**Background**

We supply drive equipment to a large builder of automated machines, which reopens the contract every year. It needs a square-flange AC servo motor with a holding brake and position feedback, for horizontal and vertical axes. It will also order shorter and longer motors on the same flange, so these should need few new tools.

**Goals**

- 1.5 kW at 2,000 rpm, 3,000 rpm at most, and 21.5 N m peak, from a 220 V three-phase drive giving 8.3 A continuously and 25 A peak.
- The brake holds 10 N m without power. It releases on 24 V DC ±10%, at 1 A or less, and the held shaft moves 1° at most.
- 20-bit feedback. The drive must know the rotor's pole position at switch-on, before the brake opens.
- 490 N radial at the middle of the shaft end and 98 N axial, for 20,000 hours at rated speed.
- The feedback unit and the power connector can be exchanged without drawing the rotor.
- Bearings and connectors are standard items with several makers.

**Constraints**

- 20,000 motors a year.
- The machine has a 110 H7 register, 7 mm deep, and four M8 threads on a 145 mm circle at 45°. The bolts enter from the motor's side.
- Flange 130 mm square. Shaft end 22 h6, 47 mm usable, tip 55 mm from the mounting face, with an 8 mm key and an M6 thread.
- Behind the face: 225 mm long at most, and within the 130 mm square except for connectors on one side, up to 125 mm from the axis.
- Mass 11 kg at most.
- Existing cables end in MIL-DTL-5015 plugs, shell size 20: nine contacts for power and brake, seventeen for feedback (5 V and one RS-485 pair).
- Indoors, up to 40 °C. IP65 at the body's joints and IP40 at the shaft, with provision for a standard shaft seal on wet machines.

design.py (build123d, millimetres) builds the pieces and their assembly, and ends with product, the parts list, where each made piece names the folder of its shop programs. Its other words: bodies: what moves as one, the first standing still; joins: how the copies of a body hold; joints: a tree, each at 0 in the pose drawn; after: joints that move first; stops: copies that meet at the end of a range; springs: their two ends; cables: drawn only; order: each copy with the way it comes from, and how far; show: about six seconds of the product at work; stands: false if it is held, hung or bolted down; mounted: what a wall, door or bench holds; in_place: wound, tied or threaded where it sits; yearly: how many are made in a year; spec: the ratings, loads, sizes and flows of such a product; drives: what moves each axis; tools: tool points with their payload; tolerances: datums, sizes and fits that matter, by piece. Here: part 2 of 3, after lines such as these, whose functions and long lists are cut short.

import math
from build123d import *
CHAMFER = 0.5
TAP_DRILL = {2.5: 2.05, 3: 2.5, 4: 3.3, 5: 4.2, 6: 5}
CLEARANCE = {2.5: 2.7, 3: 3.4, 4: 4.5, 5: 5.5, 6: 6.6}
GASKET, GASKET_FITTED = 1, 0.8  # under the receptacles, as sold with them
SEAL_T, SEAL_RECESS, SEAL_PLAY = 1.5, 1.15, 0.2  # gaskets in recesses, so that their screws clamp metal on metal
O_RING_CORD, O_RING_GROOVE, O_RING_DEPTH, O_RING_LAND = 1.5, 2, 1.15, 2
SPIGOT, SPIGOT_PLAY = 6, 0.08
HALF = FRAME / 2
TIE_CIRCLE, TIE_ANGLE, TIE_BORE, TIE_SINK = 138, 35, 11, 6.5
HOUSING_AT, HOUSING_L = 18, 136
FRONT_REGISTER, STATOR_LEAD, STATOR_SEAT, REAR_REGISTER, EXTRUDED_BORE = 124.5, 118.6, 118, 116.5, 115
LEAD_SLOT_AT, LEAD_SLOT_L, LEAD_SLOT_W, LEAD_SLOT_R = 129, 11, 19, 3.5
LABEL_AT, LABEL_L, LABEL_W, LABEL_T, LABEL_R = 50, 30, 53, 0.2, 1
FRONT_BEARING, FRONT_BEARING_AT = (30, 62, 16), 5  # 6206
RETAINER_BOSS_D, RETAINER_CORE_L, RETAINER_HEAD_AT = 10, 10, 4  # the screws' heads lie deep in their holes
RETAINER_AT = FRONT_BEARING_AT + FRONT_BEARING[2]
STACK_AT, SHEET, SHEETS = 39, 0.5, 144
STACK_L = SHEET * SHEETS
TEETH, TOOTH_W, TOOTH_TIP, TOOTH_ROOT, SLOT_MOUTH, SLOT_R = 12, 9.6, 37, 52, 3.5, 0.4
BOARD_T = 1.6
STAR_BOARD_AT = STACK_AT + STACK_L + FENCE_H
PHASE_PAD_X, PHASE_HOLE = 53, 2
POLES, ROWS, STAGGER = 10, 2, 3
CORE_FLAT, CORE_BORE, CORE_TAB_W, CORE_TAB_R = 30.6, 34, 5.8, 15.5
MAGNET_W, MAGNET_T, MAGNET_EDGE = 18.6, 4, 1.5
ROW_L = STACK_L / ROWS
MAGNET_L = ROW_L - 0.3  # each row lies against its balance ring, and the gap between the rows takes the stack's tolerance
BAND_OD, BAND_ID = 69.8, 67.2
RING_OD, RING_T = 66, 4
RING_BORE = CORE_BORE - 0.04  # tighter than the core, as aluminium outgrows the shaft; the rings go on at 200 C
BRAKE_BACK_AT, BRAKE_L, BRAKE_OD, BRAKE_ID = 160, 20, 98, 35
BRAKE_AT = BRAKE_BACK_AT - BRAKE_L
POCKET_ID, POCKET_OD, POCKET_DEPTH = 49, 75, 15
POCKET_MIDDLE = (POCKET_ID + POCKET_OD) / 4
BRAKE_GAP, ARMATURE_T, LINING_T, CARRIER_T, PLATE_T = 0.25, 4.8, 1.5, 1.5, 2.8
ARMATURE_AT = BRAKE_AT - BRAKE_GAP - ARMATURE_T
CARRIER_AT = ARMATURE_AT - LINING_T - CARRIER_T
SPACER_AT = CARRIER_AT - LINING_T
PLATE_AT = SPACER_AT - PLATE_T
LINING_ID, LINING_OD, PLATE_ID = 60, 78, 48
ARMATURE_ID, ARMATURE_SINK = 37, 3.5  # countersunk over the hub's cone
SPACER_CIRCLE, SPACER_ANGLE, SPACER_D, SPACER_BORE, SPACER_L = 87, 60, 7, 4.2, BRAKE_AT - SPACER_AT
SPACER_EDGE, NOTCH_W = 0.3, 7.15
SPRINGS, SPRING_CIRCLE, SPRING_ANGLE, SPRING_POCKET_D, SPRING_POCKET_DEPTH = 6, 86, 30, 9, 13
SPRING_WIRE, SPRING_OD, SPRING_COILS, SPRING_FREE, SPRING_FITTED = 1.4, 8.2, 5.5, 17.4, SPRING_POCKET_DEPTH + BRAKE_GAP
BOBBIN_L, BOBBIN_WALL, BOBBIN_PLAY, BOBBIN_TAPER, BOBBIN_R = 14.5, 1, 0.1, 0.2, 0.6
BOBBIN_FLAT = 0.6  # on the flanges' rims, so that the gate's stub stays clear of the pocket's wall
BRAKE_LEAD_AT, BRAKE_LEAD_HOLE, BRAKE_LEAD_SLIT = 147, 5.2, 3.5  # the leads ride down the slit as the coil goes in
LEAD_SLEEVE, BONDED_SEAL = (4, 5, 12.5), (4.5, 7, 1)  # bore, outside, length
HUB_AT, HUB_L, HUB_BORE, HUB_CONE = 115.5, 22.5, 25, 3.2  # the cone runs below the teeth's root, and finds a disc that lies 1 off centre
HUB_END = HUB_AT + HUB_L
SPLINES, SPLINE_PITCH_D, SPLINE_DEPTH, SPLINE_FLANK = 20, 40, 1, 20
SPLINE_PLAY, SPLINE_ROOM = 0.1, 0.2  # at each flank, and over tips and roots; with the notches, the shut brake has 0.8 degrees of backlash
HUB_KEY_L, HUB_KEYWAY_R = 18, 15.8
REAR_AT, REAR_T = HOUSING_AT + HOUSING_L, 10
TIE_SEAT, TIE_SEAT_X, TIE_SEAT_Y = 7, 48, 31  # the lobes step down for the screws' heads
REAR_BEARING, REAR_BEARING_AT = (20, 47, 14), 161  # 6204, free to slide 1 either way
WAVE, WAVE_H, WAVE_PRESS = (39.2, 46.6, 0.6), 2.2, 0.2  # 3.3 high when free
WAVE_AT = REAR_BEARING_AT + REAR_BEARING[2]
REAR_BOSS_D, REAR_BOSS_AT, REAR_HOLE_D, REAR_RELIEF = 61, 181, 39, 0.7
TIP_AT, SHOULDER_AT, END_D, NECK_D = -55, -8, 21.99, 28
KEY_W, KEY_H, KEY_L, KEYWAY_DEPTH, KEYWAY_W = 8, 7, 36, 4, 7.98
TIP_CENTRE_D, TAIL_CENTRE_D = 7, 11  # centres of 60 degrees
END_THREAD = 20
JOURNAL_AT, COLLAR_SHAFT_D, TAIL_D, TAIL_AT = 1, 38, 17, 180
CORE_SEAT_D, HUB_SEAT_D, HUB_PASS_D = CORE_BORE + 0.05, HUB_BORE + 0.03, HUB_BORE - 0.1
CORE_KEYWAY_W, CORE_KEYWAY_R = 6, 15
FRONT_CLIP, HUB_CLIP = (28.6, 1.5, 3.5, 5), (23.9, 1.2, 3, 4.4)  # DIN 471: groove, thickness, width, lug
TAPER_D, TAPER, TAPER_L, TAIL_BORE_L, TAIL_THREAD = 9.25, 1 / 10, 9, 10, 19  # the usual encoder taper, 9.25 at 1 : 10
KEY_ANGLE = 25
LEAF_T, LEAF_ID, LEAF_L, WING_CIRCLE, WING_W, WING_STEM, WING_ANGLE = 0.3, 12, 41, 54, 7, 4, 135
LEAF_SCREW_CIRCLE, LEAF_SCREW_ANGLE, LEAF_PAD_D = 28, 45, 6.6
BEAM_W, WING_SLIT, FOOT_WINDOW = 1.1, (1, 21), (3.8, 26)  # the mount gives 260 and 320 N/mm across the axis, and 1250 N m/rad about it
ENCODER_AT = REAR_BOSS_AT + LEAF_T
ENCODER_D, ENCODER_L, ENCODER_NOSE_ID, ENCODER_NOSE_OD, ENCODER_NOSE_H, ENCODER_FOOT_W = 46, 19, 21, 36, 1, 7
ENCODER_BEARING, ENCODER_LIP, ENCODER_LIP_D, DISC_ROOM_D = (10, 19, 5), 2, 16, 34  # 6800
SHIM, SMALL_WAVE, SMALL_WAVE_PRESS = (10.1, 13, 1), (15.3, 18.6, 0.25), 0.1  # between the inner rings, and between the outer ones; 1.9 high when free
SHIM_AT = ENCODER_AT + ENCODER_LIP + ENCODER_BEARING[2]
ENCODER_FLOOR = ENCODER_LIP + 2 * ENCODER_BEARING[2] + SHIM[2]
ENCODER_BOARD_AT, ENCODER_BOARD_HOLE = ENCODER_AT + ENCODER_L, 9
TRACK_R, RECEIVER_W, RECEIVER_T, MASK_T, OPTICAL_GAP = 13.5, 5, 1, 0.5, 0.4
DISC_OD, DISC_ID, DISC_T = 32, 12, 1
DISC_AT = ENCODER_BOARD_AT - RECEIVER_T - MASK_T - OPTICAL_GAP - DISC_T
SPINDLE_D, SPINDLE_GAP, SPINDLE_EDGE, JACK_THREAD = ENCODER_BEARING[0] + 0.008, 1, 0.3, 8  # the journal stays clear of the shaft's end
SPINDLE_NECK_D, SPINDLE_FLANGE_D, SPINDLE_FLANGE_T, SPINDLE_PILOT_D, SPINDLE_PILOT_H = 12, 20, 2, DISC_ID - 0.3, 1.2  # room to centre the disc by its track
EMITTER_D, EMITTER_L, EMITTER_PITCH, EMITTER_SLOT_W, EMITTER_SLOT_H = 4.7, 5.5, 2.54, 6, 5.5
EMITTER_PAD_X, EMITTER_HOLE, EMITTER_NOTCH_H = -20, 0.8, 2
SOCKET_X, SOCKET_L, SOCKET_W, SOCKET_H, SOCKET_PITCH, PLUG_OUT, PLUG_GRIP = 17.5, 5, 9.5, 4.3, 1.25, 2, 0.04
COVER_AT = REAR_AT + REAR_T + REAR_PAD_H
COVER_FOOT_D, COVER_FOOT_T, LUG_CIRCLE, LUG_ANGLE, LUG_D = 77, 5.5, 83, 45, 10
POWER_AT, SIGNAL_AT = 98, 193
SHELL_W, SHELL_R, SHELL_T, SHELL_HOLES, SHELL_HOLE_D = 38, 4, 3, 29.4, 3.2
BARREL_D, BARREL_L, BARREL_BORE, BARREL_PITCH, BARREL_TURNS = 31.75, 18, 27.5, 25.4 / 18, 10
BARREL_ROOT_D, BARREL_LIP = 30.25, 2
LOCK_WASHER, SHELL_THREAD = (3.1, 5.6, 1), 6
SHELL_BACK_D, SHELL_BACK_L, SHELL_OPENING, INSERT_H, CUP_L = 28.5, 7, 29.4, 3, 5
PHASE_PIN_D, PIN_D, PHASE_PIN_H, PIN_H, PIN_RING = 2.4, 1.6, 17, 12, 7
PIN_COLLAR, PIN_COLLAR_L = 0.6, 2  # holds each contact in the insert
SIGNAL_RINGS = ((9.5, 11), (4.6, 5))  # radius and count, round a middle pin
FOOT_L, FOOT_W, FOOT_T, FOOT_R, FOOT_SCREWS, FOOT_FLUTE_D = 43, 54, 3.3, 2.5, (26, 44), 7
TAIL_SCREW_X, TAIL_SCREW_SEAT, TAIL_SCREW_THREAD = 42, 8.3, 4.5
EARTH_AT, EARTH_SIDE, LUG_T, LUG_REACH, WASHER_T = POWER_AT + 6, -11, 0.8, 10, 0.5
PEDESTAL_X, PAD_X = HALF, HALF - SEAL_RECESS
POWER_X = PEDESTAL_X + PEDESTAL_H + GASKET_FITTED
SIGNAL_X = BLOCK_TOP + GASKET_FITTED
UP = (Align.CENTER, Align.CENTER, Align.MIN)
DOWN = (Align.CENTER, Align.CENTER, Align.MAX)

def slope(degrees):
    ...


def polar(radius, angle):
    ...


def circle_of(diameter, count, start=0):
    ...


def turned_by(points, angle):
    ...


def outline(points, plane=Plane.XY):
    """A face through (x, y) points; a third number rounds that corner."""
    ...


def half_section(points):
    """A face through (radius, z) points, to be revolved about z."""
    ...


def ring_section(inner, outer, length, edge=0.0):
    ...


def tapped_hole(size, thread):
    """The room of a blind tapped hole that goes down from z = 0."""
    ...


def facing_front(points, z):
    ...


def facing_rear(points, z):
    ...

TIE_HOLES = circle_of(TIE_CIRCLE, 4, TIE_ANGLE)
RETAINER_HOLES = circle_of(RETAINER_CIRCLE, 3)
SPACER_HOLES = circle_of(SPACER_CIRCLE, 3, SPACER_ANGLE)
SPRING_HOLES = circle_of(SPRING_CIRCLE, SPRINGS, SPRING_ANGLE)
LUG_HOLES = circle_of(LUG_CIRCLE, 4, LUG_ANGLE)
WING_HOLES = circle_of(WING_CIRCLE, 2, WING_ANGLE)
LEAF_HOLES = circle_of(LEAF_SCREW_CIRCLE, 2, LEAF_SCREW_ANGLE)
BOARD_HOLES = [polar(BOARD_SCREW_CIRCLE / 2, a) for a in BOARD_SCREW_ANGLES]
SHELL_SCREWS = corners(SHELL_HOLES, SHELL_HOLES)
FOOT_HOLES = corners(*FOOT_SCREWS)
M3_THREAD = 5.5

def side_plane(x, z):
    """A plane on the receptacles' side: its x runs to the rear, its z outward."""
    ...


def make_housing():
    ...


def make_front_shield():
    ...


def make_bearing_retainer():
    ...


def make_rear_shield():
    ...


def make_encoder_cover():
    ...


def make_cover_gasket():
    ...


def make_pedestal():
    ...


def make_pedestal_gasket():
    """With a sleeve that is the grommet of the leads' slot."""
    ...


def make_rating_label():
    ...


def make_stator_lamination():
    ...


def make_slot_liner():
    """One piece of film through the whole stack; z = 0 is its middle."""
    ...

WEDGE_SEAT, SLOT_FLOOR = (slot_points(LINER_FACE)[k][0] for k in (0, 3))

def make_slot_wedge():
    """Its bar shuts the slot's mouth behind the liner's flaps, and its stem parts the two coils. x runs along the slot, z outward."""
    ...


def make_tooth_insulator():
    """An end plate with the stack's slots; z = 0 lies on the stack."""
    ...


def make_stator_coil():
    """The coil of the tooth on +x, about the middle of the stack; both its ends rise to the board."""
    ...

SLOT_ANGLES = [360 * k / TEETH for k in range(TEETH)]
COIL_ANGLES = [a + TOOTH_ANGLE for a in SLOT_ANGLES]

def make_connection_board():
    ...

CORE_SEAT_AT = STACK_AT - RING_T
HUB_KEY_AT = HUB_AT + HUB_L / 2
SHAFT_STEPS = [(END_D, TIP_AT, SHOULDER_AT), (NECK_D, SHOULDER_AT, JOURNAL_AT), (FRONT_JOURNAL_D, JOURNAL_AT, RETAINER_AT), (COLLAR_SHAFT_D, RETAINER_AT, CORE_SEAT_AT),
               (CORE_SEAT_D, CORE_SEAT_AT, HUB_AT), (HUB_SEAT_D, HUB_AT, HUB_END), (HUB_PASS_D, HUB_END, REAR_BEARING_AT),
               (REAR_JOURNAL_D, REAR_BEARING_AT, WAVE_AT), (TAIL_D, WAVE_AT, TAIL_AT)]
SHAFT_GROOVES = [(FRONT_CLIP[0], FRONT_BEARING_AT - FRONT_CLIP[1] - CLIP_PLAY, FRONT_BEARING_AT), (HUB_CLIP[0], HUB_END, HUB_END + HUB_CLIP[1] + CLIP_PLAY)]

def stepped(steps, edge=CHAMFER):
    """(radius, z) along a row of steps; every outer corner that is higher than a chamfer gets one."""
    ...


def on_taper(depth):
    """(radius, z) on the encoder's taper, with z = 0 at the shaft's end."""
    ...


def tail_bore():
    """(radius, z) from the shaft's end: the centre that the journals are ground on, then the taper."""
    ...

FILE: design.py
def make_shaft():
    """z = 0 lies in the mounting face; the three keyways face +x."""
    with BuildPart() as shaft:
        revolve(half_section([(0, TIP_AT), *stepped(SHAFT_STEPS), (0, TAIL_AT)]), Axis.Z)
        for d, a, b in SHAFT_GROOVES:
            revolve(half_section([(d / 2, a), (d, a), (d, b), (d / 2, b)]), Axis.Z, mode=Mode.SUBTRACT)
        with BuildSketch(side_plane(END_D / 2 - KEYWAY_DEPTH, TIP_AT)):
            SlotOverall(2 * KEY_L, KEYWAY_W)
        with BuildSketch(side_plane(HUB_SEAT_D / 2 - KEYWAY_DEPTH, HUB_KEY_AT)):
            SlotOverall(HUB_KEY_L, KEYWAY_W)
        with BuildSketch(side_plane(CORE_KEYWAY_R, HUB_AT)):
            SlotOverall(2 * (HUB_AT - CORE_SEAT_AT - CHAMFER), CORE_KEYWAY_W)
        extrude(amount=KEY_H, mode=Mode.SUBTRACT)
        with Locations(*facing_front([(0, 0)], TIP_AT)):
            add(tapped_hole(6, END_THREAD), mode=Mode.SUBTRACT)
            Cone(0, TIP_CENTRE_D / 2, TIP_CENTRE_D / 2 / slope(30), align=DOWN, mode=Mode.SUBTRACT)
        with Locations((0, 0, TAIL_AT)):
            add(tapped_hole(4, TAIL_THREAD), mode=Mode.SUBTRACT)
        revolve(half_section([(0, TAIL_AT), *tail_bore(), (0, TAIL_AT - TAIL_BORE_L)]), Axis.Z, mode=Mode.SUBTRACT)
    return shaft.part


def core_points():
    """Ten flats, half the stagger off the key tab: the second row is the same sheet turned over."""
    return [(*p, 0.5) for p in circle_of(2 * CORE_FLAT / math.cos(math.pi / POLES), POLES, 180 / POLES + STAGGER / 2)]


def core_hole():
    with BuildSketch(mode=Mode.PRIVATE) as hole:
        Circle(CORE_BORE / 2)
        with Locations((CORE_TAB_R + CORE_TAB_W / 2, 0)):
            RectangleRounded(CORE_TAB_W, CORE_TAB_W, 0.4, mode=Mode.SUBTRACT)
    return hole.sketch


def make_rotor_lamination():
    with BuildPart() as lamination:
        with BuildSketch():
            add(outline(core_points()))
            add(core_hole(), mode=Mode.SUBTRACT)
        extrude(amount=SHEET)
    return lamination.part


def magnet_section():
    with BuildSketch(mode=Mode.PRIVATE) as section:
        with BuildLine():
            Polyline((MAGNET_EDGE, MAGNET_W / 2), (0, MAGNET_W / 2), (0, -MAGNET_W / 2), (MAGNET_EDGE, -MAGNET_W / 2))
            ThreePointArc((MAGNET_EDGE, -MAGNET_W / 2), (MAGNET_T, 0), (MAGNET_EDGE, MAGNET_W / 2))
        make_face()
    return section.sketch


def make_magnet():
    with BuildPart() as magnet:
        extrude(magnet_section(), MAGNET_L, dir=(0, 0, 1))
    return magnet.part


ROW_ANGLES = (STAGGER / 2, -STAGGER / 2)
MAGNET_ANGLES = [a + 360 * k / POLES for a in ROW_ANGLES for k in range(POLES)]


def make_magnet_band():
    with BuildPart() as band:
        for row, angle in enumerate(ROW_ANGLES):
            with BuildSketch(Plane.XY.offset(row * ROW_L)):
                Circle(BAND_OD / 2)
                Circle(BAND_ID / 2, mode=Mode.SUBTRACT)
                with PolarLocations(CORE_FLAT, POLES, angle):
                    add(magnet_section(), mode=Mode.SUBTRACT)
            extrude(amount=ROW_L)
    return band.part


def make_balance_ring():
    with BuildPart() as ring:
        revolve(ring_section(RING_BORE, RING_OD, RING_T, CHAMFER), Axis.Z)
    return ring.part


# ---------------------------------------------------------------- brake

def make_brake_body():
    with BuildPart() as body:
        revolve(ring_section(BRAKE_ID, BRAKE_OD, BRAKE_L, CHAMFER), Axis.Z)
        revolve(ring_section(POCKET_ID, POCKET_OD, POCKET_DEPTH), Axis.Z, mode=Mode.SUBTRACT)
        with Locations(*SPRING_HOLES):
            Cylinder(SPRING_POCKET_D / 2, SPRING_POCKET_DEPTH, align=UP, mode=Mode.SUBTRACT)
        with Locations(*SPACER_HOLES):
            Hole(4 / 2)  # M4, for a screw from each side
        with BuildSketch(side_plane(BRAKE_OD / 2, BRAKE_LEAD_AT - BRAKE_AT)):
            Circle(BRAKE_LEAD_HOLE / 2)
        extrude(amount=POCKET_MIDDLE - BRAKE_OD / 2, mode=Mode.SUBTRACT)
        with Locations((POCKET_MIDDLE, 0)):
            Box(BRAKE_OD / 2, BRAKE_LEAD_SLIT, BRAKE_LEAD_AT - BRAKE_AT, align=(Align.MIN, Align.CENTER, Align.MIN), mode=Mode.SUBTRACT)
    return body.part


BOBBIN_BORE, BOBBIN_RIM = POCKET_ID / 2 + BOBBIN_PLAY, POCKET_OD / 2 - BOBBIN_PLAY
BOBBIN_BARREL, BOBBIN_MOUTH_R = BOBBIN_BORE + BOBBIN_TAPER + BOBBIN_WALL, BOBBIN_R + BOBBIN_WALL


def winding_points(reach):
    """The room between the bobbin's flanges, out to the radius reach."""
    root = BOBBIN_WALL + BOBBIN_TAPER
    rim = root - BOBBIN_TAPER * (reach - BOBBIN_BARREL) / (BOBBIN_RIM - BOBBIN_BARREL)
    return [(reach, rim), (BOBBIN_BARREL, root, BOBBIN_R), (BOBBIN_BARREL, BOBBIN_L - root, BOBBIN_R), (reach, BOBBIN_L - rim)]


def make_brake_bobbin():
    with BuildPart() as bobbin:
        revolve(half_section([(BOBBIN_BORE + BOBBIN_TAPER, 0, BOBBIN_MOUTH_R), (BOBBIN_RIM, 0), *winding_points(BOBBIN_RIM),
                              (BOBBIN_RIM, BOBBIN_L), (BOBBIN_BORE, BOBBIN_L, BOBBIN_MOUTH_R)]), Axis.Z)
        split(bisect_by=Plane.XZ.offset(BOBBIN_FLAT - BOBBIN_RIM))
    return bobbin.part


BRAKE_COIL_R = BOBBIN_RIM - 0.8


def make_brake_coil():
    with BuildPart() as coil:
        revolve(half_section(winding_points(BRAKE_COIL_R)), Axis.Z)
    return coil.part


def armature_blank():
    with BuildPart() as armature:
        with BuildSketch():
            Circle(BRAKE_OD / 2)
            Circle(ARMATURE_ID / 2, mode=Mode.SUBTRACT)
            with PolarLocations(SPACER_CIRCLE / 2 + NOTCH_W / 2, 3, SPACER_ANGLE):
                SlotCenterToCenter(NOTCH_W, NOTCH_W, mode=Mode.SUBTRACT)
        extrude(amount=ARMATURE_T)
    return armature.part


def make_armature():
    with BuildPart() as armature:
        add(armature_blank())
        Cone(ARMATURE_ID / 2 + ARMATURE_SINK, ARMATURE_ID / 2, ARMATURE_SINK, align=UP, mode=Mode.SUBTRACT)
    return armature.part


def make_brake_plate():
    with BuildPart() as plate:
        with BuildSketch():
            Circle(BRAKE_OD / 2)
            Circle(PLATE_ID / 2, mode=Mode.SUBTRACT)
            with Locations(*SPACER_HOLES):
                Circle(CLEARANCE[4] / 2, mode=Mode.SUBTRACT)
        extrude(amount=PLATE_T)
    return plate.part


def make_brake_spacer():
    with BuildPart() as spacer:
        revolve(ring_section(SPACER_BORE, SPACER_D, SPACER_L), Axis.Z)
        chamfer([e for e in spacer.edges().filter_by(GeomType.CIRCLE) if e.radius > SPACER_BORE / 2 + 0.1], SPACER_EDGE)
    return spacer.part


def make_brake_spring():
    with BuildPart() as spring:
        revolve(ring_section(SPRING_OD - 2 * SPRING_WIRE, SPRING_OD, SPRING_FITTED), Axis.Z)
    return spring.part


def spline_points(play=0.0, room=0.0):
    """The hub's teeth; with play and room, the gaps that they slide in."""
    pitch = SPLINE_PITCH_D / 2
    half = math.pi * pitch / SPLINES / 2 + play
    root, tip = ((pitch + rise, half - slope(SPLINE_FLANK) * rise) for rise in (room - SPLINE_DEPTH, room + SPLINE_DEPTH))
    tooth = [(root[0], -root[1]), (tip[0], -tip[1]), tip, root]
    return [p for k in range(SPLINES) for p in turned_by(tooth, 360 * k / SPLINES)]


def hub_hole(bore=HUB_BORE):
    with BuildSketch(mode=Mode.PRIVATE) as hole:
        Circle(bore / 2)
        with Locations((HUB_KEYWAY_R / 2, 0)):
            RectangleRounded(HUB_KEYWAY_R, KEY_W + 0.04, 0.25)
    return hole.sketch


def hub_cone():
    """(radius, z) of the lead-in, from the hub's end to just outside its teeth."""
    tip = SPLINE_PITCH_D / 2 + SPLINE_DEPTH + 0.1
    return [(tip - HUB_CONE, HUB_L), (tip, HUB_L - HUB_CONE)]


def make_brake_hub():
    with BuildPart() as hub:
        with BuildSketch():
            add(outline(spline_points()))
            add(hub_hole(), mode=Mode.SUBTRACT)
        extrude(amount=HUB_L)
        bore, (end, tip) = HUB_BORE / 2, hub_cone()
        revolve(half_section([(0, 0), (bore + CHAMFER, 0), (bore, CHAMFER), (0, CHAMFER)]), Axis.Z, mode=Mode.SUBTRACT)
        revolve(half_section([end, tip, (tip[0], HUB_L)]), Axis.Z, mode=Mode.SUBTRACT)
    return hub.part


def make_brake_disc():
    with BuildPart() as disc:
        with BuildSketch():
            Circle(LINING_OD / 2)
            add(outline(spline_points(SPLINE_PLAY, SPLINE_ROOM)), mode=Mode.SUBTRACT)
        extrude(amount=CARRIER_T)
    return disc.part


def make_brake_lining():
    with BuildPart() as lining:
        revolve(ring_section(LINING_ID, LINING_OD, LINING_T), Axis.Z)
    return lining.part


# ---------------------------------------------------------------- encoder

ENCODER_SEAT_D = ENCODER_BEARING[1] + 0.03  # the outer rings are bonded while the wave washer holds them apart
BOARD_THREAD = 5.5


def encoder_inside():
    """(radius, z) from the board's seat to the front lip."""
    room, seat, lip = DISC_ROOM_D / 2, ENCODER_SEAT_D / 2, ENCODER_LIP_D / 2
    return [(room, ENCODER_L), (room, ENCODER_FLOOR), (seat + CHAMFER, ENCODER_FLOOR), (seat, ENCODER_FLOOR - CHAMFER), (seat, ENCODER_LIP), (lip, ENCODER_LIP), (lip, 0)]


def make_encoder_body():
    with BuildPart() as body:
        revolve(half_section([*stepped([(ENCODER_NOSE_OD, 0, ENCODER_NOSE_H), (ENCODER_D, ENCODER_NOSE_H, ENCODER_L)], 0.3), *encoder_inside()]), Axis.Z)
        with BuildSketch():  # only two feet touch the mount, which flexes between them and its wings
            Circle(ENCODER_D / 2)
            Rectangle(ENCODER_D, ENCODER_FOOT_W, rotation=LEAF_SCREW_ANGLE, mode=Mode.SUBTRACT)
            Circle(ENCODER_NOSE_ID / 2)
        extrude(amount=ENCODER_NOSE_H, mode=Mode.SUBTRACT)
        with Locations(*facing_front(LEAF_HOLES, 0)):
            add(tapped_hole(3, M3_THREAD + 1), mode=Mode.SUBTRACT)
        with Locations(*facing_rear(BOARD_HOLES, ENCODER_L)):
            add(tapped_hole(2.5, BOARD_THREAD), mode=Mode.SUBTRACT)
        with Locations((-TRACK_R, 0)):
            Hole(EMITTER_D / 2 + 0.05)
        with BuildSketch():  # the way out for the emitter's leads
            with Locations((-TRACK_R - ENCODER_D / 4, 0)):
                SlotCenterToCenter(ENCODER_D / 2, EMITTER_SLOT_W)
        extrude(amount=EMITTER_SLOT_H, mode=Mode.SUBTRACT)
        with Locations((EMITTER_PAD_X, 0, ENCODER_L)):  # room under their pads
            Box(2 * EMITTER_SLOT_W, EMITTER_SLOT_W, EMITTER_NOTCH_H, align=DOWN, mode=Mode.SUBTRACT)
    return body.part


# (diameter, from, to) of the spindle's steps, from the shaft's end
SPINDLE_NECK, DISC_SEAT = ENCODER_AT + ENCODER_FLOOR - TAIL_AT, DISC_AT - TAIL_AT
SPINDLE_END = DISC_SEAT + SPINDLE_PILOT_H
SPINDLE_STEPS = [(SPINDLE_D, SPINDLE_GAP, SPINDLE_NECK), (SPINDLE_NECK_D, SPINDLE_NECK, DISC_SEAT - SPINDLE_FLANGE_T),
                 (SPINDLE_FLANGE_D, DISC_SEAT - SPINDLE_FLANGE_T, DISC_SEAT), (SPINDLE_PILOT_D, DISC_SEAT, SPINDLE_END)]


def spindle_points():
    """(radius, z) from the taper's small end."""
    small, tip = on_taper(TAPER_L)
    return [(small - SPINDLE_EDGE, tip), on_taper(TAPER_L - SPINDLE_EDGE), on_taper(-SPINDLE_GAP), *stepped(SPINDLE_STEPS, SPINDLE_EDGE)[1:]]


def make_encoder_spindle():
    bore = TAP_DRILL[5] / 2
    with BuildPart() as spindle:
        revolve(half_section([(bore, -TAPER_L), *spindle_points(), (bore, SPINDLE_END)]), Axis.Z)
        with Locations((0, 0, SPINDLE_END)):
            Hole(5 / 2, JACK_THREAD)  # M5, to jack it off the taper against a pin laid in its bore
    return spindle.part


def make_encoder_mount():
    """A stiff frame with two pairs of thin beams: the wings' pair gives one way and the feet's the other, and torque only pulls along them."""
    wing, foot = LEAF_L / 2 - BEAM_W, (LEAF_SCREW_CIRCLE - BEAM_W) / 2
    with BuildPart() as mount:
        with BuildSketch() as flat:
            Circle(ENCODER_D / 2)
            Rectangle(LEAF_L, LEAF_SCREW_CIRCLE + BEAM_W, rotation=WING_ANGLE, mode=Mode.INTERSECT)
            with PolarLocations(foot - FOOT_WINDOW[0] / 2, 2, LEAF_SCREW_ANGLE):
                Rectangle(*FOOT_WINDOW, mode=Mode.SUBTRACT)
            Rectangle(WING_CIRCLE, WING_STEM, rotation=WING_ANGLE)
            with PolarLocations(WING_CIRCLE / 2, 2, WING_ANGLE):
                Circle(WING_W / 2)
            with PolarLocations(LEAF_SCREW_CIRCLE / 2, 2, LEAF_SCREW_ANGLE):
                Circle(LEAF_PAD_D / 2)
            fillet(flat.vertices(), 0.5)
            with PolarLocations(wing - WING_SLIT[0] / 2, 2, WING_ANGLE):
                SlotOverall(*WING_SLIT[::-1], rotation=90, mode=Mode.SUBTRACT)
            Circle(LEAF_ID / 2, mode=Mode.SUBTRACT)
            with Locations(*WING_HOLES, *LEAF_HOLES):
                Circle(CLEARANCE[3] / 2, mode=Mode.SUBTRACT)
        extrude(amount=LEAF_T)
    return mount.part


EMITTER_PADS = [(EMITTER_PAD_X, s * EMITTER_PITCH / 2) for s in (1, -1)]


def make_encoder_board():
    with BuildPart() as board:
        with BuildSketch():
            Circle(ENCODER_D / 2)
            Circle(ENCODER_BOARD_HOLE / 2, mode=Mode.SUBTRACT)
            with Locations(*BOARD_HOLES):
                Circle(CLEARANCE[2.5] / 2, mode=Mode.SUBTRACT)
            with Locations(*EMITTER_PADS):
                Circle(EMITTER_HOLE / 2, mode=Mode.SUBTRACT)
        extrude(amount=BOARD_T)
    return board.part


# ---------------------------------------------------------------- bought parts

def make_code_disc():
    with BuildPart() as disc:
        revolve(ring_section(DISC_ID, DISC_OD, DISC_T), Axis.Z)
    return disc.part


def make_receiver():
    with BuildPart() as chip:
        Box(RECEIVER_W, RECEIVER_W, RECEIVER_T, align=DOWN)
    return chip.part


def make_mask():
    with BuildPart() as mask:
        Box(RECEIVER_W - 1, RECEIVER_W - 1, MASK_T, align=DOWN)
    return mask.part


EMITTER_LEAD_L = 3.5


def make_emitter():
    with BuildPart() as emitter:
        revolve(half_section([(0, 0), (EMITTER_D / 2, 0), (EMITTER_D / 2, EMITTER_L, 1.5), (0, EMITTER_L)]), Axis.Z)
        with Locations((0, EMITTER_PITCH / 2), (0, -EMITTER_PITCH / 2)):
            Cylinder(0.25, EMITTER_LEAD_L, align=DOWN)
    return emitter.part


def plug_section(grip=0.0):
    """The plug, keyed by a rib along its top."""
    with BuildSketch(mode=Mode.PRIVATE) as section:
        with Locations((0, SOCKET_H / 2)):
            Rectangle(SOCKET_W - 2 + grip, SOCKET_H - 1.8 + grip)
        with Locations((0, SOCKET_H - 0.9)):
            Rectangle(2, 0.8)
    return Plane.YZ.offset(1.5 - SOCKET_L / 2) * section.sketch


def make_encoder_socket():
    with BuildPart() as socket:
        Box(SOCKET_L, SOCKET_W, SOCKET_H, align=UP)
        extrude(plug_section(), SOCKET_L, mode=Mode.SUBTRACT)
    return socket.part


def make_encoder_plug():
    with BuildPart() as plug:
        extrude(plug_section(PLUG_GRIP), SOCKET_L - 1.5 + PLUG_OUT)
    return plug.part


# Insert 20-18, seen on its pins: A to H run clockwise round I, and H stands at the key
POWER_PINS = dict(zip("HGFEDCBA", circle_of(2 * PIN_RING, 8, 180)), I=(0, 0))
PHASE_PINS = [POWER_PINS[letter] for letter in "FIB"]  # U, V, W
SMALL_PINS = [POWER_PINS[letter] for letter in "GHEACD"]  # brake +, brake -, earth, and three spare
SIGNAL_PINS = [(0, 0)] + [p for radius, count in SIGNAL_RINGS for p in circle_of(2 * radius, count)]


def receptacle(pins):
    """z = 0 under the flange. pins: (places, diameter) of the holes in the insert."""
    crest, root, top = BARREL_D / 2, BARREL_ROOT_D / 2, SHELL_T + BARREL_L
    thread = []
    for k in range(BARREL_TURNS, 0, -1):
        z = top - BARREL_LIP - k * BARREL_PITCH
        thread += [(crest, z - 0.6), (root, z), (crest, z + 0.6)]
    with BuildPart() as shell:
        with BuildSketch():
            RectangleRounded(SHELL_W, SHELL_W, SHELL_R)
            with Locations(*SHELL_SCREWS):
                Circle(SHELL_HOLE_D / 2, mode=Mode.SUBTRACT)
        extrude(amount=SHELL_T)
        revolve(half_section([(0, -SHELL_BACK_L), (SHELL_BACK_D / 2, -SHELL_BACK_L), (SHELL_BACK_D / 2, SHELL_T), (crest, SHELL_T), *thread,
                              (crest, top - BARREL_LIP - 0.6), (root, top - BARREL_LIP), (root, top - 0.3), (root - 0.3, top), (BARREL_BORE / 2, top), (BARREL_BORE / 2, SHELL_T + INSERT_H), (0, SHELL_T + INSERT_H)]), Axis.Z)
        with Locations((-BARREL_BORE / 2, 0, SHELL_T)):
            Box(2.4, 2, BARREL_L - 1.5, align=UP)  # the key
        for places, d in pins:
            with Locations(*places):
                Hole(d / 2)
                Cylinder(d / 2 + PIN_COLLAR, PIN_COLLAR_L, align=UP, mode=Mode.SUBTRACT)
    return shell.part


def make_power_receptacle():
    return receptacle([(PHASE_PINS, PHASE_PIN_D), (SMALL_PINS, PIN_D)])


def make_signal_receptacle():
    return receptacle([(SIGNAL_PINS, PIN_D)])


def contact(d, height):
    cup, end, top = d / 2 + PIN_COLLAR, -SHELL_BACK_L - CUP_L, SHELL_T + height
    with BuildPart() as pin:
        revolve(half_section([(0, end), (cup, end), (cup, -SHELL_BACK_L), (d / 2, -SHELL_BACK_L), (d / 2, top, 0.45 * d), (0, top)]), Axis.Z)
        Cylinder(cup, PIN_COLLAR_L, align=UP)
    return pin.part


def make_phase_contact():
    return contact(PHASE_PIN_D, PHASE_PIN_H)


def make_small_contact():
    return contact(PIN_D, PIN_H)


def make_receptacle_gasket():
    with BuildPart() as gasket:
        with BuildSketch():
            RectangleRounded(SHELL_W, SHELL_W, SHELL_R)
            Circle(SHELL_OPENING / 2, mode=Mode.SUBTRACT)
            with Locations(*SHELL_SCREWS):
                Circle(SHELL_HOLE_D / 2, mode=Mode.SUBTRACT)
        extrude(amount=GASKET)
    return gasket.part


LUG_BARREL_D = 3.6


def make_earth_terminal():
    with BuildPart() as terminal:
        with BuildSketch():
            Circle(4)
            Rectangle(3, LUG_REACH, align=(Align.CENTER, Align.MIN))
            Circle(4.3 / 2, mode=Mode.SUBTRACT)
        extrude(amount=LUG_T)
        with Locations((0, LUG_REACH - 2.5, LUG_BARREL_D / 2 + 0.1)):
            Cylinder(LUG_BARREL_D / 2, 5, rotation=(90, 0, 0))
    return terminal.part


def make_output_key():
    """Round at one end and square at the other; x = 0 is the square end."""
    with BuildPart() as key:
        with BuildSketch():
            SlotOverall(2 * KEY_L, KEY_W)
            split(bisect_by=Plane.YZ)
        extrude(amount=KEY_H)
        chamfer(key.edges().group_by(Axis.Z)[0] + key.edges().group_by(Axis.Z)[-1], 0.3)
    return key.part


def make_hub_key():
    with BuildPart() as key:
        with BuildSketch():
            SlotOverall(HUB_KEY_L, KEY_W)
        extrude(amount=KEY_H)
        chamfer(key.edges().group_by(Axis.Z)[0] + key.edges().group_by(Axis.Z)[-1], 0.3)
    return key.part


def race_diameter(size):
    return size[0] + 0.32 * (size[1] - size[0])


def ball_track(size, play=0.0):
    """Where the balls run in the inner ring, and so hold the outer one along the axis."""
    race, middle, deep = race_diameter(size) / 2, size[2] / 2, 0.06 * (size[1] - size[0])
    return half_section([(race + 0.2, middle - 2 * deep + play), (race - deep + play, middle - deep + play), (race - deep + play, middle + deep - play), (race + 0.2, middle + 2 * deep - play)])


def make_inner_ring(size):
    with BuildPart() as ring:
        revolve(ring_section(size[0], race_diameter(size), size[2], 0.3), Axis.Z)
        revolve(ball_track(size), Axis.Z, mode=Mode.SUBTRACT)
    return ring.part


def make_outer_ring(size):
    """With its balls and its two seals, which lie a little below its faces."""
    _, outside, width = size
    a, b, c = race_diameter(size) / 2 + 0.05, outside / 2 - 0.14 * (outside - size[0]), outside / 2
    with BuildPart() as ring:
        revolve(half_section([(a, 0.3), (b, 0.3), (b, 0), (c - 0.3, 0), (c, 0.3), (c, width - 0.3), (c - 0.3, width), (b, width), (b, width - 0.3), (a, width - 0.3)]), Axis.Z)
        revolve(ball_track(size, 0.05), Axis.Z)
    return ring.part


def make_circlip(groove, thickness, width, lug):
    inner, gap, wide = groove / 2, 4.2, 4
    with BuildPart() as ring:
        with BuildSketch():
            with Locations((0, 0.2 * width)):
                Circle(inner + 0.8 * width)
            with Locations((0, -0.6 * inner)):
                Rectangle(gap + 2 * wide, inner + lug, align=(Align.CENTER, Align.MAX))
            Circle(inner + lug, mode=Mode.INTERSECT)
            Circle(inner, mode=Mode.SUBTRACT)
            Rectangle(gap, inner + 2 * lug, align=(Align.CENTER, Align.MAX), mode=Mode.SUBTRACT)
            across = (gap + wide) / 2
            down = math.sqrt((inner + lug - 2) ** 2 - across**2)
            with Locations((-across, -down), (across, -down)):
                Circle(1, mode=Mode.SUBTRACT)  # for the pliers
        extrude(amount=thickness)
    return ring.part


def make_wave_spring(bore, outside, thickness, height):
    rise = (height - thickness) / 2
    edges = [Edge.make_spline([(*polar(d / 2, a), rise + rise * math.cos(math.radians(3 * a))) for a in range(0, 360, 10)], periodic=True) for d in (bore, outside)]
    with BuildPart() as washer:
        extrude(Face.make_surface_from_curves(*edges), amount=thickness, dir=(0, 0, 1))
    return washer.part


def make_washer(bore, outside, thickness):
    with BuildPart() as washer:
        revolve(ring_section(bore, outside, thickness), Axis.Z)
    return washer.part


def make_lead_sleeve():
    with BuildPart() as sleeve:
        revolve(ring_section(*LEAD_SLEEVE), Axis.Z)
    return sleeve.part


def make_lock_washer():
    """Pressed flat."""
    with BuildPart() as washer:
        revolve(ring_section(*LOCK_WASHER), Axis.Z, 350)
    return washer.part


def make_o_ring(bore):
    with BuildPart() as ring:
        Torus((bore + O_RING_CORD) / 2, O_RING_CORD / 2)
    return ring.part


def shank(size, length):
    return [(0, -length), (0.38 * size, -length), (size / 2, 0.12 * size - length), (size / 2, 0)]


def make_cap_screw(size, length):
    head, key = {3: (5.5, 2.5), 4: (7, 3), 6: (10, 5)}[size]
    with BuildPart() as screw:
        revolve(half_section([*shank(size, length), (head / 2, 0), (head / 2, size, 0.12 * size), (0, size)]), Axis.Z)
        with BuildSketch(Plane.XY.offset(size)):
            RegularPolygon(key / 2, 6, major_radius=False)
        extrude(amount=-0.55 * size, mode=Mode.SUBTRACT)
    return screw.part

def make_button_screw(size, length):
    head, high, key = {3: (5.7, 1.65, 2), 4: (7.6, 2.2, 2.5)}[size]
    with BuildPart() as screw:
        revolve(half_section([*shank(size, length), (head / 2, 0), (head / 2, 0.15 * high), (0.4 * head, 0.7 * high, 0.3 * head), (0.2 * head, high), (0, high)]), Axis.Z)
        with BuildSketch(Plane.XY.offset(high)):
            RegularPolygon(key / 2, 6, major_radius=False)
        extrude(amount=-0.65 * high, mode=Mode.SUBTRACT)
    return screw.part


def make_pan_screw(size, length):
    head, high = {2.5: (5, 2.1), 3: (5.6, 2.4), 4: (8, 3.1)}[size]
    with BuildPart() as screw:
        revolve(half_section([*shank(size, length), (head / 2, 0), (head / 2, high, 0.55 * high), (0, high)]), Axis.Z)
        with BuildSketch(Plane.XY.offset(high)):
            Rectangle(0.5 * head, 0.12 * head)
            Rectangle(0.12 * head, 0.5 * head)
        extrude(amount=-0.6 * high, mode=Mode.SUBTRACT)
    return screw.part



MOTOR = Location((0, 0, HALF), (-90, 0, 0))
OVER = Rot(180, 0, 0)
FRONT_O_RING, REAR_O_RING = FRONT_REGISTER - 2.5, REAR_REGISTER - 2.5
O_RING_SET = SPIGOT - O_RING_LAND - O_RING_GROOVE / 2
SQUEEZE, SEAL_SQUEEZE = (GASKET - GASKET_FITTED) / 2, (SEAL_T - SEAL_RECESS) / 2


def at(z, x=0, y=0):
    return MOTOR * Pos(x, y, z)


def on_rotor(z, angle=0):
    return MOTOR * Rot(0, 0, KEY_ANGLE + angle) * Pos(0, 0, z)


def on_side(x, z, along=0, across=0):
    return MOTOR * side_plane(x, z).location * Pos(along, across)


if __name__ == "__main__":
    stator_sheet, rotor_sheet, insulator, coil, magnet = make_stator_lamination(), make_rotor_lamination(), make_tooth_insulator(), make_stator_coil(), make_magnet()
    ring, lining, spacer, spring, gasket = make_balance_ring(), make_brake_lining(), make_brake_spacer(), make_brake_spring(), make_receptacle_gasket()
    liner, wedge, bonded_seal, lock_washer = make_slot_liner(), make_slot_wedge(), make_washer(*BONDED_SEAL), make_lock_washer()
    phase_pin, small_pin, signal_pin = make_phase_contact(), make_small_contact(), make_small_contact()
    small_inner, small_outer = make_inner_ring(ENCODER_BEARING), make_outer_ring(ENCODER_BEARING)
    front_screw, rear_screw, retainer_screw = make_cap_screw(6, 25), make_cap_screw(6, 20), make_cap_screw(3, 20)
    plate_screw, brake_screw, mount_screw = make_button_screw(4, 20), make_cap_screw(4, 12), make_button_screw(3, 6)
    shell_screw, foot_screw, cover_screw, board_screw = make_pan_screw(3, 10), make_pan_screw(3, 8), make_pan_screw(3, 10), make_pan_screw(2.5, 6)
    encoder_bearings = [ENCODER_AT + ENCODER_LIP, SHIM_AT + SHIM[2]]
    receptacles = [(POWER_X, POWER_AT), (SIGNAL_X, SIGNAL_AT)]
    assembly = Compound(children=[
        at(HOUSING_AT) * make_housing(),  # Housing-1
        at(0) * make_front_shield(),  # Front shield-1
        at(REAR_AT) * make_rear_shield(),  # Rear shield-1
        at(COVER_AT) * make_encoder_cover(),  # Encoder cover-1
        at(COVER_AT - SEAL_RECESS - SEAL_SQUEEZE) * make_cover_gasket(),  # Cover gasket-1
        on_side(PEDESTAL_X, POWER_AT) * make_pedestal(),  # Pedestal-1
        on_side(PAD_X - SEAL_SQUEEZE, POWER_AT) * make_pedestal_gasket(),  # Pedestal gasket-1
        on_side(HALF, LABEL_AT) * make_rating_label(),  # Rating label-1
        at(HOUSING_AT - O_RING_SET) * make_o_ring(FRONT_O_RING),  # Front O-ring-1
        at(REAR_AT - O_RING_SET) * make_o_ring(REAR_O_RING),  # Rear O-ring-1
        *[at(TIE_SINK, *p) * OVER * front_screw for p in TIE_HOLES],  # Front screw
        *[at(REAR_AT + TIE_SEAT, *p) * rear_screw for p in TIE_HOLES],  # Rear screw
        *[at(COVER_AT + COVER_FOOT_T, *p) * cover_screw for p in LUG_HOLES],  # Cover screw
        *[on_side(PEDESTAL_X + FOOT_T, POWER_AT, *p) * foot_screw for p in FOOT_HOLES],  # Pedestal screw
        on_side(PEDESTAL_X + TAIL_SCREW_SEAT, POWER_AT, TAIL_SCREW_X) * make_pan_screw(3, 12),  # Tail screw-1
        on_side(PAD_X, EARTH_AT, 0, EARTH_SIDE) * Rot(0, 0, 90) * make_earth_terminal(),  # Earth terminal-1
        on_side(PAD_X + LUG_T, EARTH_AT, 0, EARTH_SIDE) * make_washer(4.3, 9, WASHER_T),  # Earth washer-1
        on_side(PAD_X + LUG_T + WASHER_T, EARTH_AT, 0, EARTH_SIDE) * make_pan_screw(4, 6),  # Earth screw-1
        on_side(POWER_X, POWER_AT) * make_power_receptacle(),  # Power receptacle-1
        *[on_side(POWER_X, POWER_AT, *p) * phase_pin for p in PHASE_PINS],  # Phase contact
        *[on_side(POWER_X, POWER_AT, *p) * small_pin for p in SMALL_PINS],  # Brake and earth contact
        on_side(SIGNAL_X, SIGNAL_AT) * make_signal_receptacle(),  # Encoder receptacle-1
        *[on_side(SIGNAL_X, SIGNAL_AT, *p) * signal_pin for p in SIGNAL_PINS],  # Signal contact
        *[on_side(x - GASKET + SQUEEZE, z) * gasket for x, z in receptacles],  # Receptacle gasket
        *[on_side(x + SHELL_T, z, *p) * lock_washer for x, z in receptacles for p in SHELL_SCREWS],  # Receptacle washer
        *[on_side(x + SHELL_T + LOCK_WASHER[2], z, *p) * shell_screw for x, z in receptacles for p in SHELL_SCREWS],  # Receptacle screw
        *[at(STACK_AT + k * SHEET) * stator_sheet for k in range(SHEETS)],  # Stator lamination
        at(STACK_AT) * insulator,  # Tooth insulator-1
        at(STACK_AT + STACK_L) * OVER * insulator,  # Tooth insulator-2
        *[at(STACK_AT + STACK_L / 2) * Rot(0, 0, a) * liner for a in SLOT_ANGLES],  # Slot liner
        *[at(STACK_AT + STACK_L / 2) * Rot(0, 0, a) * coil for a in COIL_ANGLES],  # Stator coil
        *[at(STACK_AT + STACK_L / 2) * Rot(0, 0, a) * side_plane(WEDGE_SEAT, 0).location * wedge for a in SLOT_ANGLES],  # Slot wedge
        at(STAR_BOARD_AT) * make_connection_board(),  # Connection board-1
        on_rotor(0) * make_shaft(),  # Shaft-1
        on_rotor(0) * side_plane(END_D / 2 - KEYWAY_DEPTH, TIP_AT).location * make_output_key(),  # Output key-1
        *[on_rotor(STACK_AT + k * SHEET) * (Pos() if k < SHEETS / ROWS else Pos(0, 0, SHEET) * OVER) * rotor_sheet for k in range(SHEETS)],  # Rotor lamination
        *[on_rotor(STACK_AT + k // POLES * (STACK_L - MAGNET_L), a) * Pos(CORE_FLAT, 0) * magnet for k, a in enumerate(MAGNET_ANGLES)],  # Rotor magnet
        on_rotor(STACK_AT) * make_magnet_band(),  # Magnet band-1
        *[on_rotor(z) * ring for z in (CORE_SEAT_AT, STACK_AT + STACK_L)],  # Balance ring
        on_rotor(FRONT_BEARING_AT) * make_inner_ring(FRONT_BEARING),  # Front bearing inner ring-1
        at(FRONT_BEARING_AT) * make_outer_ring(FRONT_BEARING),  # Front bearing outer ring-1
        on_rotor(FRONT_BEARING_AT - FRONT_CLIP[1]) * make_circlip(*FRONT_CLIP),  # Bearing circlip-1
        at(RETAINER_AT) * make_bearing_retainer(),  # Bearing retainer-1
        *[at(RETAINER_HEAD_AT, *p) * OVER * retainer_screw for p in RETAINER_HOLES],  # Retainer screw
        on_rotor(REAR_BEARING_AT) * make_inner_ring(REAR_BEARING),  # Rear bearing inner ring-1
        at(REAR_BEARING_AT) * make_outer_ring(REAR_BEARING),  # Rear bearing outer ring-1
        at(WAVE_AT - WAVE_PRESS / 2) * make_wave_spring(*WAVE, WAVE_H + WAVE_PRESS),  # Wave spring-1
        on_rotor(0) * side_plane(HUB_SEAT_D / 2 - KEYWAY_DEPTH, HUB_KEY_AT).location * make_hub_key(),  # Hub key-1
        on_rotor(HUB_AT) * make_brake_hub(),  # Brake hub-1
        on_rotor(HUB_END) * make_circlip(*HUB_CLIP),  # Hub circlip-1
        on_rotor(CARRIER_AT) * make_brake_disc(),  # Brake disc-1
        *[on_rotor(z) * lining for z in (SPACER_AT, CARRIER_AT + CARRIER_T)],  # Brake lining
        at(BRAKE_AT) * make_brake_body(),  # Brake body-1
        at(BRAKE_AT + POCKET_DEPTH - BOBBIN_L) * make_brake_bobbin(),  # Brake bobbin-1
        at(BRAKE_AT + POCKET_DEPTH - BOBBIN_L) * make_brake_coil(),  # Brake coil-1
        at(ARMATURE_AT) * make_armature(),  # Armature-1
        at(PLATE_AT) * make_brake_plate(),  # Brake plate-1
        *[at(SPACER_AT, *p) * spacer for p in SPACER_HOLES],  # Brake spacer
        *[at(BRAKE_AT - BRAKE_GAP, *p) * spring for p in SPRING_HOLES],  # Brake spring
        *[at(PLATE_AT, *p) * OVER * plate_screw for p in SPACER_HOLES],  # Plate screw
        on_side(POCKET_OD / 2, BRAKE_LEAD_AT) * make_lead_sleeve(),  # Lead sleeve-1
        *[at(COVER_AT, *p) * bonded_seal for p in SPACER_HOLES],  # Screw seal
        *[at(COVER_AT + BONDED_SEAL[2], *p) * brake_screw for p in SPACER_HOLES],  # Brake screw
        at(REAR_BOSS_AT) * make_encoder_mount(),  # Encoder mount-1
        *[at(REAR_BOSS_AT, *p) * OVER * mount_screw for p in LEAF_HOLES],  # Mount screw
        *[at(ENCODER_AT, *p) * mount_screw for p in WING_HOLES],  # Mount screw
        at(ENCODER_AT) * make_encoder_body(),  # Encoder body-1
        *[on_rotor(z) * small_inner for z in encoder_bearings],  # Encoder bearing inner ring
        *[at(z) * small_outer for z in encoder_bearings],  # Encoder bearing outer ring
        on_rotor(SHIM_AT) * make_washer(*SHIM),  # Encoder shim-1
        at(SHIM_AT - SMALL_WAVE_PRESS / 2) * make_wave_spring(*SMALL_WAVE, SHIM[2] + SMALL_WAVE_PRESS),  # Encoder wave washer-1
        on_rotor(TAIL_AT) * make_encoder_spindle(),  # Encoder spindle-1
        on_rotor(TAIL_AT + SPINDLE_END) * make_cap_screw(4, 35),  # Spindle screw-1
        on_rotor(DISC_AT) * make_code_disc(),  # Code disc-1
        at(ENCODER_AT + ENCODER_FLOOR - EMITTER_L, -TRACK_R) * make_emitter(),  # Emitter-1
        at(ENCODER_BOARD_AT, -TRACK_R) * make_receiver(),  # Receiver-1
        at(ENCODER_BOARD_AT - RECEIVER_T, -TRACK_R) * make_mask(),  # Slit mask-1
        at(ENCODER_BOARD_AT) * make_encoder_board(),  # Encoder board-1
        *[at(ENCODER_BOARD_AT + BOARD_T, *p) * board_screw for p in BOARD_HOLES],  # Board screw
        at(ENCODER_BOARD_AT + BOARD_T, SOCKET_X) * make_encoder_socket(),  # Encoder socket-1
        at(ENCODER_BOARD_AT + BOARD_T, SOCKET_X) * make_encoder_plug(),  # Encoder plug-1
    ])


def place(x, y, z):
    """A point of the motor, in the product's frame."""
    return [round(x, 3), round(z, 3), round(HALF - y, 3)]


def copies(name, count, first=1):
    return [f"{name}-{k}" for k in range(first, first + count)]


def cable(d, colour, way):
    """way: (x, y, z) of the motor, each with its heading."""
    way = way[:1] + [b for a, b in zip(way, way[1:]) if math.dist(a[0], b[0]) > 0.1]
    return {"d": d, "finish": f"{colour} plastic", "through": [["frame", place(*p), [h[0], h[2], -h[1]]] for p, h in way]}


OUT, IN, AFT, FORE, ACROSS = (1, 0, 0), (-1, 0, 0), (0, 0, 1), (0, 0, -1), (0, 1, 0)
POWER_CUPS, SIGNAL_CUPS = (x - SHELL_BACK_L - CUP_L for x in (POWER_X, SIGNAL_X))
# Each power lead has a service loop in the pedestal, so that the receptacle's cups can be drawn 20 above it
POWER_LEAD_D, POWER_BEND, BRAKE_LEAD_D, BRAKE_BEND = 2, 6, 1.4, 4.3
LOOP_LOW, LOOP_HIGH, LOOP_FRONT = PAD_X + LUG_BARREL_D / 2, POWER_CUPS - POWER_BEND, POWER_AT - 2 * POWER_BEND
LAYERS = [LOOP_LOW + (LOOP_HIGH - LOOP_LOW) * k / 3 for k in range(4)]  # the loops cross at four heights
BRAKE_LAYER, BRAKE_LANES, BRAKE_FRONT = POWER_CUPS - BRAKE_BEND, (-11.6, -10.1), LOOP_FRONT - 1.6  # the brake's leads lie over them
EARTH_LANE = -8
FAN_FROM, FAN_TO = POWER_AT + 19, POWER_AT + 2  # where the leads spread from the duct to their lanes


def u_turn(x, lane, front, back, bend):
    """Forward in a lane, across the room, and into the lane back."""
    side = math.copysign(1, back - lane)
    return [((x, lane, front + bend), FORE), ((x, lane + side * bend, front), (0, side, 0)), ((x, back - side * bend, front), (0, side, 0)), ((x, back, front + bend), AFT)]


def into_cup(x, heading, pin, bend):
    y, z = -pin[1], POWER_AT + pin[0]
    return [((x, y - heading[1] * bend, z - heading[2] * bend), heading), ((x + bend, y, z), OUT), ((POWER_CUPS, y, z), OUT)]


def service_loop(x, lane, front, pin, bend):
    """Forward in a lane, across the room, back, and up into the pin's cup."""
    return u_turn(x, lane, front, -pin[1], bend) + into_cup(x, AFT, pin, bend)


def side_loop(x, lane, heading, pin, bend):
    """Out of a lane, across the room, and up into the pin's cup."""
    z = POWER_AT + pin[0]
    return [((x, lane, z - heading[2] * bend), heading), ((x, lane + bend, z), ACROSS), *into_cup(x, ACROSS, pin, bend)]


def phase_lead(pad, pin, x, lane, colour):
    y, start, bend = pad[1], STAR_BOARD_AT + BOARD_T, (x - PHASE_PAD_X) / 2
    return cable(POWER_LEAD_D, colour, [((PHASE_PAD_X, y, start), AFT), ((PHASE_PAD_X + bend, y, start + bend), OUT), ((x, y, start), FORE),
                                        ((x, lane, FAN_TO), FORE), *service_loop(x, lane, LOOP_FRONT, pin, POWER_BEND)])


def brake_lead(side, loop, colour):
    (x, lane, _), bend = loop[0][0], 5
    near, y, gap, slot = side * 0.9, side * PIN_RING / 2, BRAKE_OD / 2 + bend, LEAD_SLOT_AT + 2
    return cable(BRAKE_LEAD_D, colour, [((BRAKE_COIL_R, near, BRAKE_LEAD_AT), OUT), ((gap - bend, near, BRAKE_LEAD_AT), OUT), ((gap, near, BRAKE_LEAD_AT - bend), FORE),
                                        ((gap, 2 * near, slot + bend), FORE), ((gap + bend, y, slot), OUT), ((x - bend, y, slot), OUT), ((x, y, slot - bend), FORE),
                                        ((x, 2 * y, FAN_FROM), FORE), ((x, lane, FAN_TO), FORE), *loop])


def earth_lead(pin):
    x = LAYERS[0]
    return cable(POWER_LEAD_D, "green", [((x, -EARTH_SIDE, EARTH_AT - LUG_REACH), FORE), *u_turn(x, -EARTH_SIDE, LOOP_FRONT, EARTH_LANE, POWER_BEND),
                                         *side_loop(x, EARTH_LANE, AFT, pin, POWER_BEND)])


def signal_lead(k, pin, colour):
    """With a loop beside the encoder, so that the plug can be pulled while the cover is held off."""
    high, lane, drop = ENCODER_BOARD_AT + BOARD_T + SOCKET_H / 2, ENCODER_D / 2 + 6.5 - 0.92 * k, 15

    def round_encoder(angle, z, way):
        x, y = polar(way, angle + 90)
        return (*polar(lane, angle), z), (round(x, 3), round(y, 3), 0 if way else -1)

    return cable(0.9, colour, [((SOCKET_X + SOCKET_L / 2 + PLUG_OUT, (k - 2) * SOCKET_PITCH, high), OUT), round_encoder(14, high, 1), round_encoder(60, high, 1),
                               round_encoder(75, high - drop / 2, 0), round_encoder(60, high - drop, -1), round_encoder(25, high - drop, -1),
                               ((SIGNAL_CUPS, -pin[1], SIGNAL_AT + pin[0]), OUT)])


def emitter_lead(pad, colour):
    y, bend = pad[1], 2.5
    low, out, top = ENCODER_AT + ENCODER_FLOOR - EMITTER_L - EMITTER_LEAD_L + 0.5, EMITTER_PAD_X - 2 * bend, ENCODER_BOARD_AT + BOARD_T
    return cable(0.7, colour, [((-TRACK_R, y, low), IN), ((out + bend, y, low), IN), ((out, y, low + bend), AFT), ((out, y, top), AFT),
                               ((out + bend, y, top + bend), OUT), ((pad[0], y, top), FORE)])


STATOR_SHEETS, ROTOR_SHEETS = copies("Stator lamination", SHEETS), copies("Rotor lamination", SHEETS)
LINERS, WEDGES = copies("Slot liner", TEETH), copies("Slot wedge", TEETH)
COILS, MAGNETS, BRAKE_SPRINGS = copies("Stator coil", TEETH), copies("Rotor magnet", ROWS * POLES), copies("Brake spring", SPRINGS)
POWER_UNIT = ["Power receptacle-1", *copies("Phase contact", len(PHASE_PINS)), *copies("Brake and earth contact", len(SMALL_PINS))]
SIGNAL_UNIT = ["Encoder receptacle-1", *copies("Signal contact", len(SIGNAL_PINS))]
FRONT, REAR, SIDE = [0, -1, 0], [0, 1, 0], [1, 0, 0]
POWER_NAME = "MS3102A20-18P receptacle, 9 pins, 250 V, 23 A"
SIGNAL_NAME = "MS3102A20-29P receptacle, 17 pins, 250 V, 13 A"


def outward(angle):
    x, y = polar(1, KEY_ANGLE + angle)
    return [round(x, 6), 0, round(-y, 6)]


def put(names, way, travel):
    return {"put": [names] if isinstance(names, str) else names, "from": way, "travel": travel}


def made(folder, material, finish, **more):
    return {"folder": folder, "material": material, "finish": finish, **more}


def bought(name, material, finish, grams, **more):
    return {"bought": name, "material": material, "finish": finish, "grams": grams, **more}


def screw(name, finish="blackened steel"):
    return {"bought": name, "finish": finish}


BLACK = "#1b1b1d paint"

product = {
    "name": "AC servo motor, 130 flange, 1.5 kW, with holding brake",
    "yearly": 20000,
    "pieces": {
        "Housing": made("housing", "aluminium 6063-T6", BLACK),
        "Front shield": made("front_shield", "aluminium A380", BLACK),  # mounting face, collar and seal seat are masked and stay bright
        "Rear shield": made("rear_shield", "aluminium A380", BLACK),
        "Encoder cover": made("encoder_cover", "aluminium A380", BLACK),
        "Pedestal": made("pedestal", "aluminium A380", BLACK),
        "Cover gasket": made("cover_gasket", "rubber NBR", "black rubber"),
        "Pedestal gasket": made("pedestal_gasket", "rubber NBR", "black rubber"),
        "Rating label": made("rating_label", "PET", "#d8d8d8 plastic"),
        "Bearing retainer": made("bearing_retainer", "steel DC01", "zinc steel"),
        "Stator lamination": made("stator_lamination", "electrical steel M400-50A", "steel"),
        "Tooth insulator": made("tooth_insulator", "PBT-GF30 V0", "#e6dfc8 plastic"),
        "Slot wedge": made("slot_wedge", "PBT-GF30 V0", "#e6dfc8 plastic"),
        "Connection board": made("connection_board", "FR4", "green plastic"),
        "Shaft": made("shaft", "steel C45", "bright steel"),
        "Rotor lamination": made("rotor_lamination", "electrical steel M400-50A", "steel"),
        "Balance ring": made("balance_ring", "aluminium 6061-T6", "aluminium"),
        "Brake body": made("brake_body", "mild steel S235", "zinc steel"),
        "Brake bobbin": made("brake_bobbin", "PBT-GF30", "blue plastic"),
        "Armature": made("armature", "mild steel S235", "blackened steel"),
        "Brake plate": made("brake_plate", "mild steel S235", "blackened steel"),
        "Brake spacer": made("brake_spacer", "free-cutting steel 11SMnPb30", "blackened steel"),
        "Brake spring": made("brake_spring", "spring steel", "steel"),
        "Brake hub": made("brake_hub", "sintered steel", "steel"),
        "Brake disc": made("brake_disc", "stainless steel 430", "stainless steel"),
        "Brake lining": made("brake_lining", "bakelite", "#5a3a28 plastic"),  # resin-bonded friction material of a holding-brake grade, static friction 0.35 at least
        "Encoder body": made("encoder_body", "aluminium 6061-T6", "aluminium"),
        "Encoder spindle": made("encoder_spindle", "stainless steel 303", "stainless steel"),
        "Encoder mount": made("encoder_mount", "stainless spring steel 301", "stainless steel", flexible=True),
        "Encoder board": made("encoder_board", "FR4", "green plastic"),
        "Stator coil": bought("enamelled copper winding wire 1.25 mm, class F, 28 turns, 220 V 8.3 A", "copper", "copper", 60),
        "Slot liner": bought("DMD slot insulation 0.25 mm, class F, on a roll 78 wide", "PET", "#f0ece0 plastic", 1.3),  # the lining machine creases it, cuts it off and pushes it in
        "Brake coil": bought("enamelled copper winding wire 0.355 mm, 880 turns, 24 V 19 W", "copper", "copper", 153),
        "Rotor magnet": bought("NdFeB N38SH loaf magnet 18.6 x 4 x 35.7, nickel plated", "steel", "nickel", 15.8),
        "Magnet band": bought("resin-impregnated glass banding tape 0.3 mm", "glass fibre", "#c9bd7a plastic", 18.6),
        "Front bearing inner ring": bought("ball bearing 6206-2RS, 30 x 62 x 16", "bearing steel 100Cr6", "bright steel", 65),
        "Front bearing outer ring": bought("ball bearing 6206-2RS, 30 x 62 x 16", "bearing steel 100Cr6", "bright steel", 135),
        "Rear bearing inner ring": {"bought": "BEARING 6204"},
        "Rear bearing outer ring": {"bought": "BEARING 6204"},
        "Encoder bearing inner ring": {"bought": "BEARING 6800"},
        "Encoder bearing outer ring": {"bought": "BEARING 6800"},
        "Wave spring": bought("wave spring washer for bearing 6204, 46.6 x 39.2 x 0.6, free height 3.3, 90 N at 2.2", "spring steel", "bright steel", 2.3, flexible=True),
        "Bearing circlip": bought("shaft circlip DIN 471 30 x 1.5, groove 28.6 x 1.6", "spring steel", "blackened steel", 3.3, flexible=True),
        "Hub circlip": bought("shaft circlip DIN 471 25 x 1.2, groove 23.9 x 1.3", "spring steel", "blackened steel", 1.9, flexible=True),
        "Encoder wave washer": bought("wave spring washer for bearing 626 or 6800, 18.6 x 15.3 x 0.25, free height 1.9, 25 N at 1", "spring steel", "bright steel", 0.17, flexible=True),
        "Encoder shim": bought("ground bearing shim ring 10.1 x 13 x 1", "steel", "bright steel", 0.4),
        "Receptacle washer": bought("spring lock washer M3, DIN 7980, square section, 3.1 x 5.6 x 1", "spring steel", "blackened steel", 0.1),
        "Earth washer": {"bought": "DIN137 M4", "finish": "zinc steel"},
        "Screw seal": bought("bonded seal M4, 4.5 x 7 x 1, nitrile", "steel", "zinc steel", 0.15),
        "Lead sleeve": bought("silicone sleeving 4 x 5, 12.5 long", "silicone", "white rubber", 0.1),
        "Output key": bought("parallel key DIN6885 AB 8 x 7 x 36, steel C45", "steel C45", "bright steel", 15.4),
        "Hub key": bought("parallel key DIN6885 A 8 x 7 x 18, steel C45", "steel C45", "bright steel", 7.1),
        "Front O-ring": {"bought": f"ORING {FRONT_O_RING}x{O_RING_CORD}"},
        "Rear O-ring": {"bought": f"ORING {REAR_O_RING}x{O_RING_CORD}"},
        "Power receptacle": bought(POWER_NAME, "aluminium", "#232325 paint", 34),
        "Phase contact": bought(POWER_NAME, "brass", "silver", 1.5),
        "Brake and earth contact": bought(POWER_NAME, "brass", "silver", 0.6),
        "Encoder receptacle": bought(SIGNAL_NAME, "aluminium", "#232325 paint", 34),
        "Signal contact": bought(SIGNAL_NAME, "brass", "silver", 0.6),
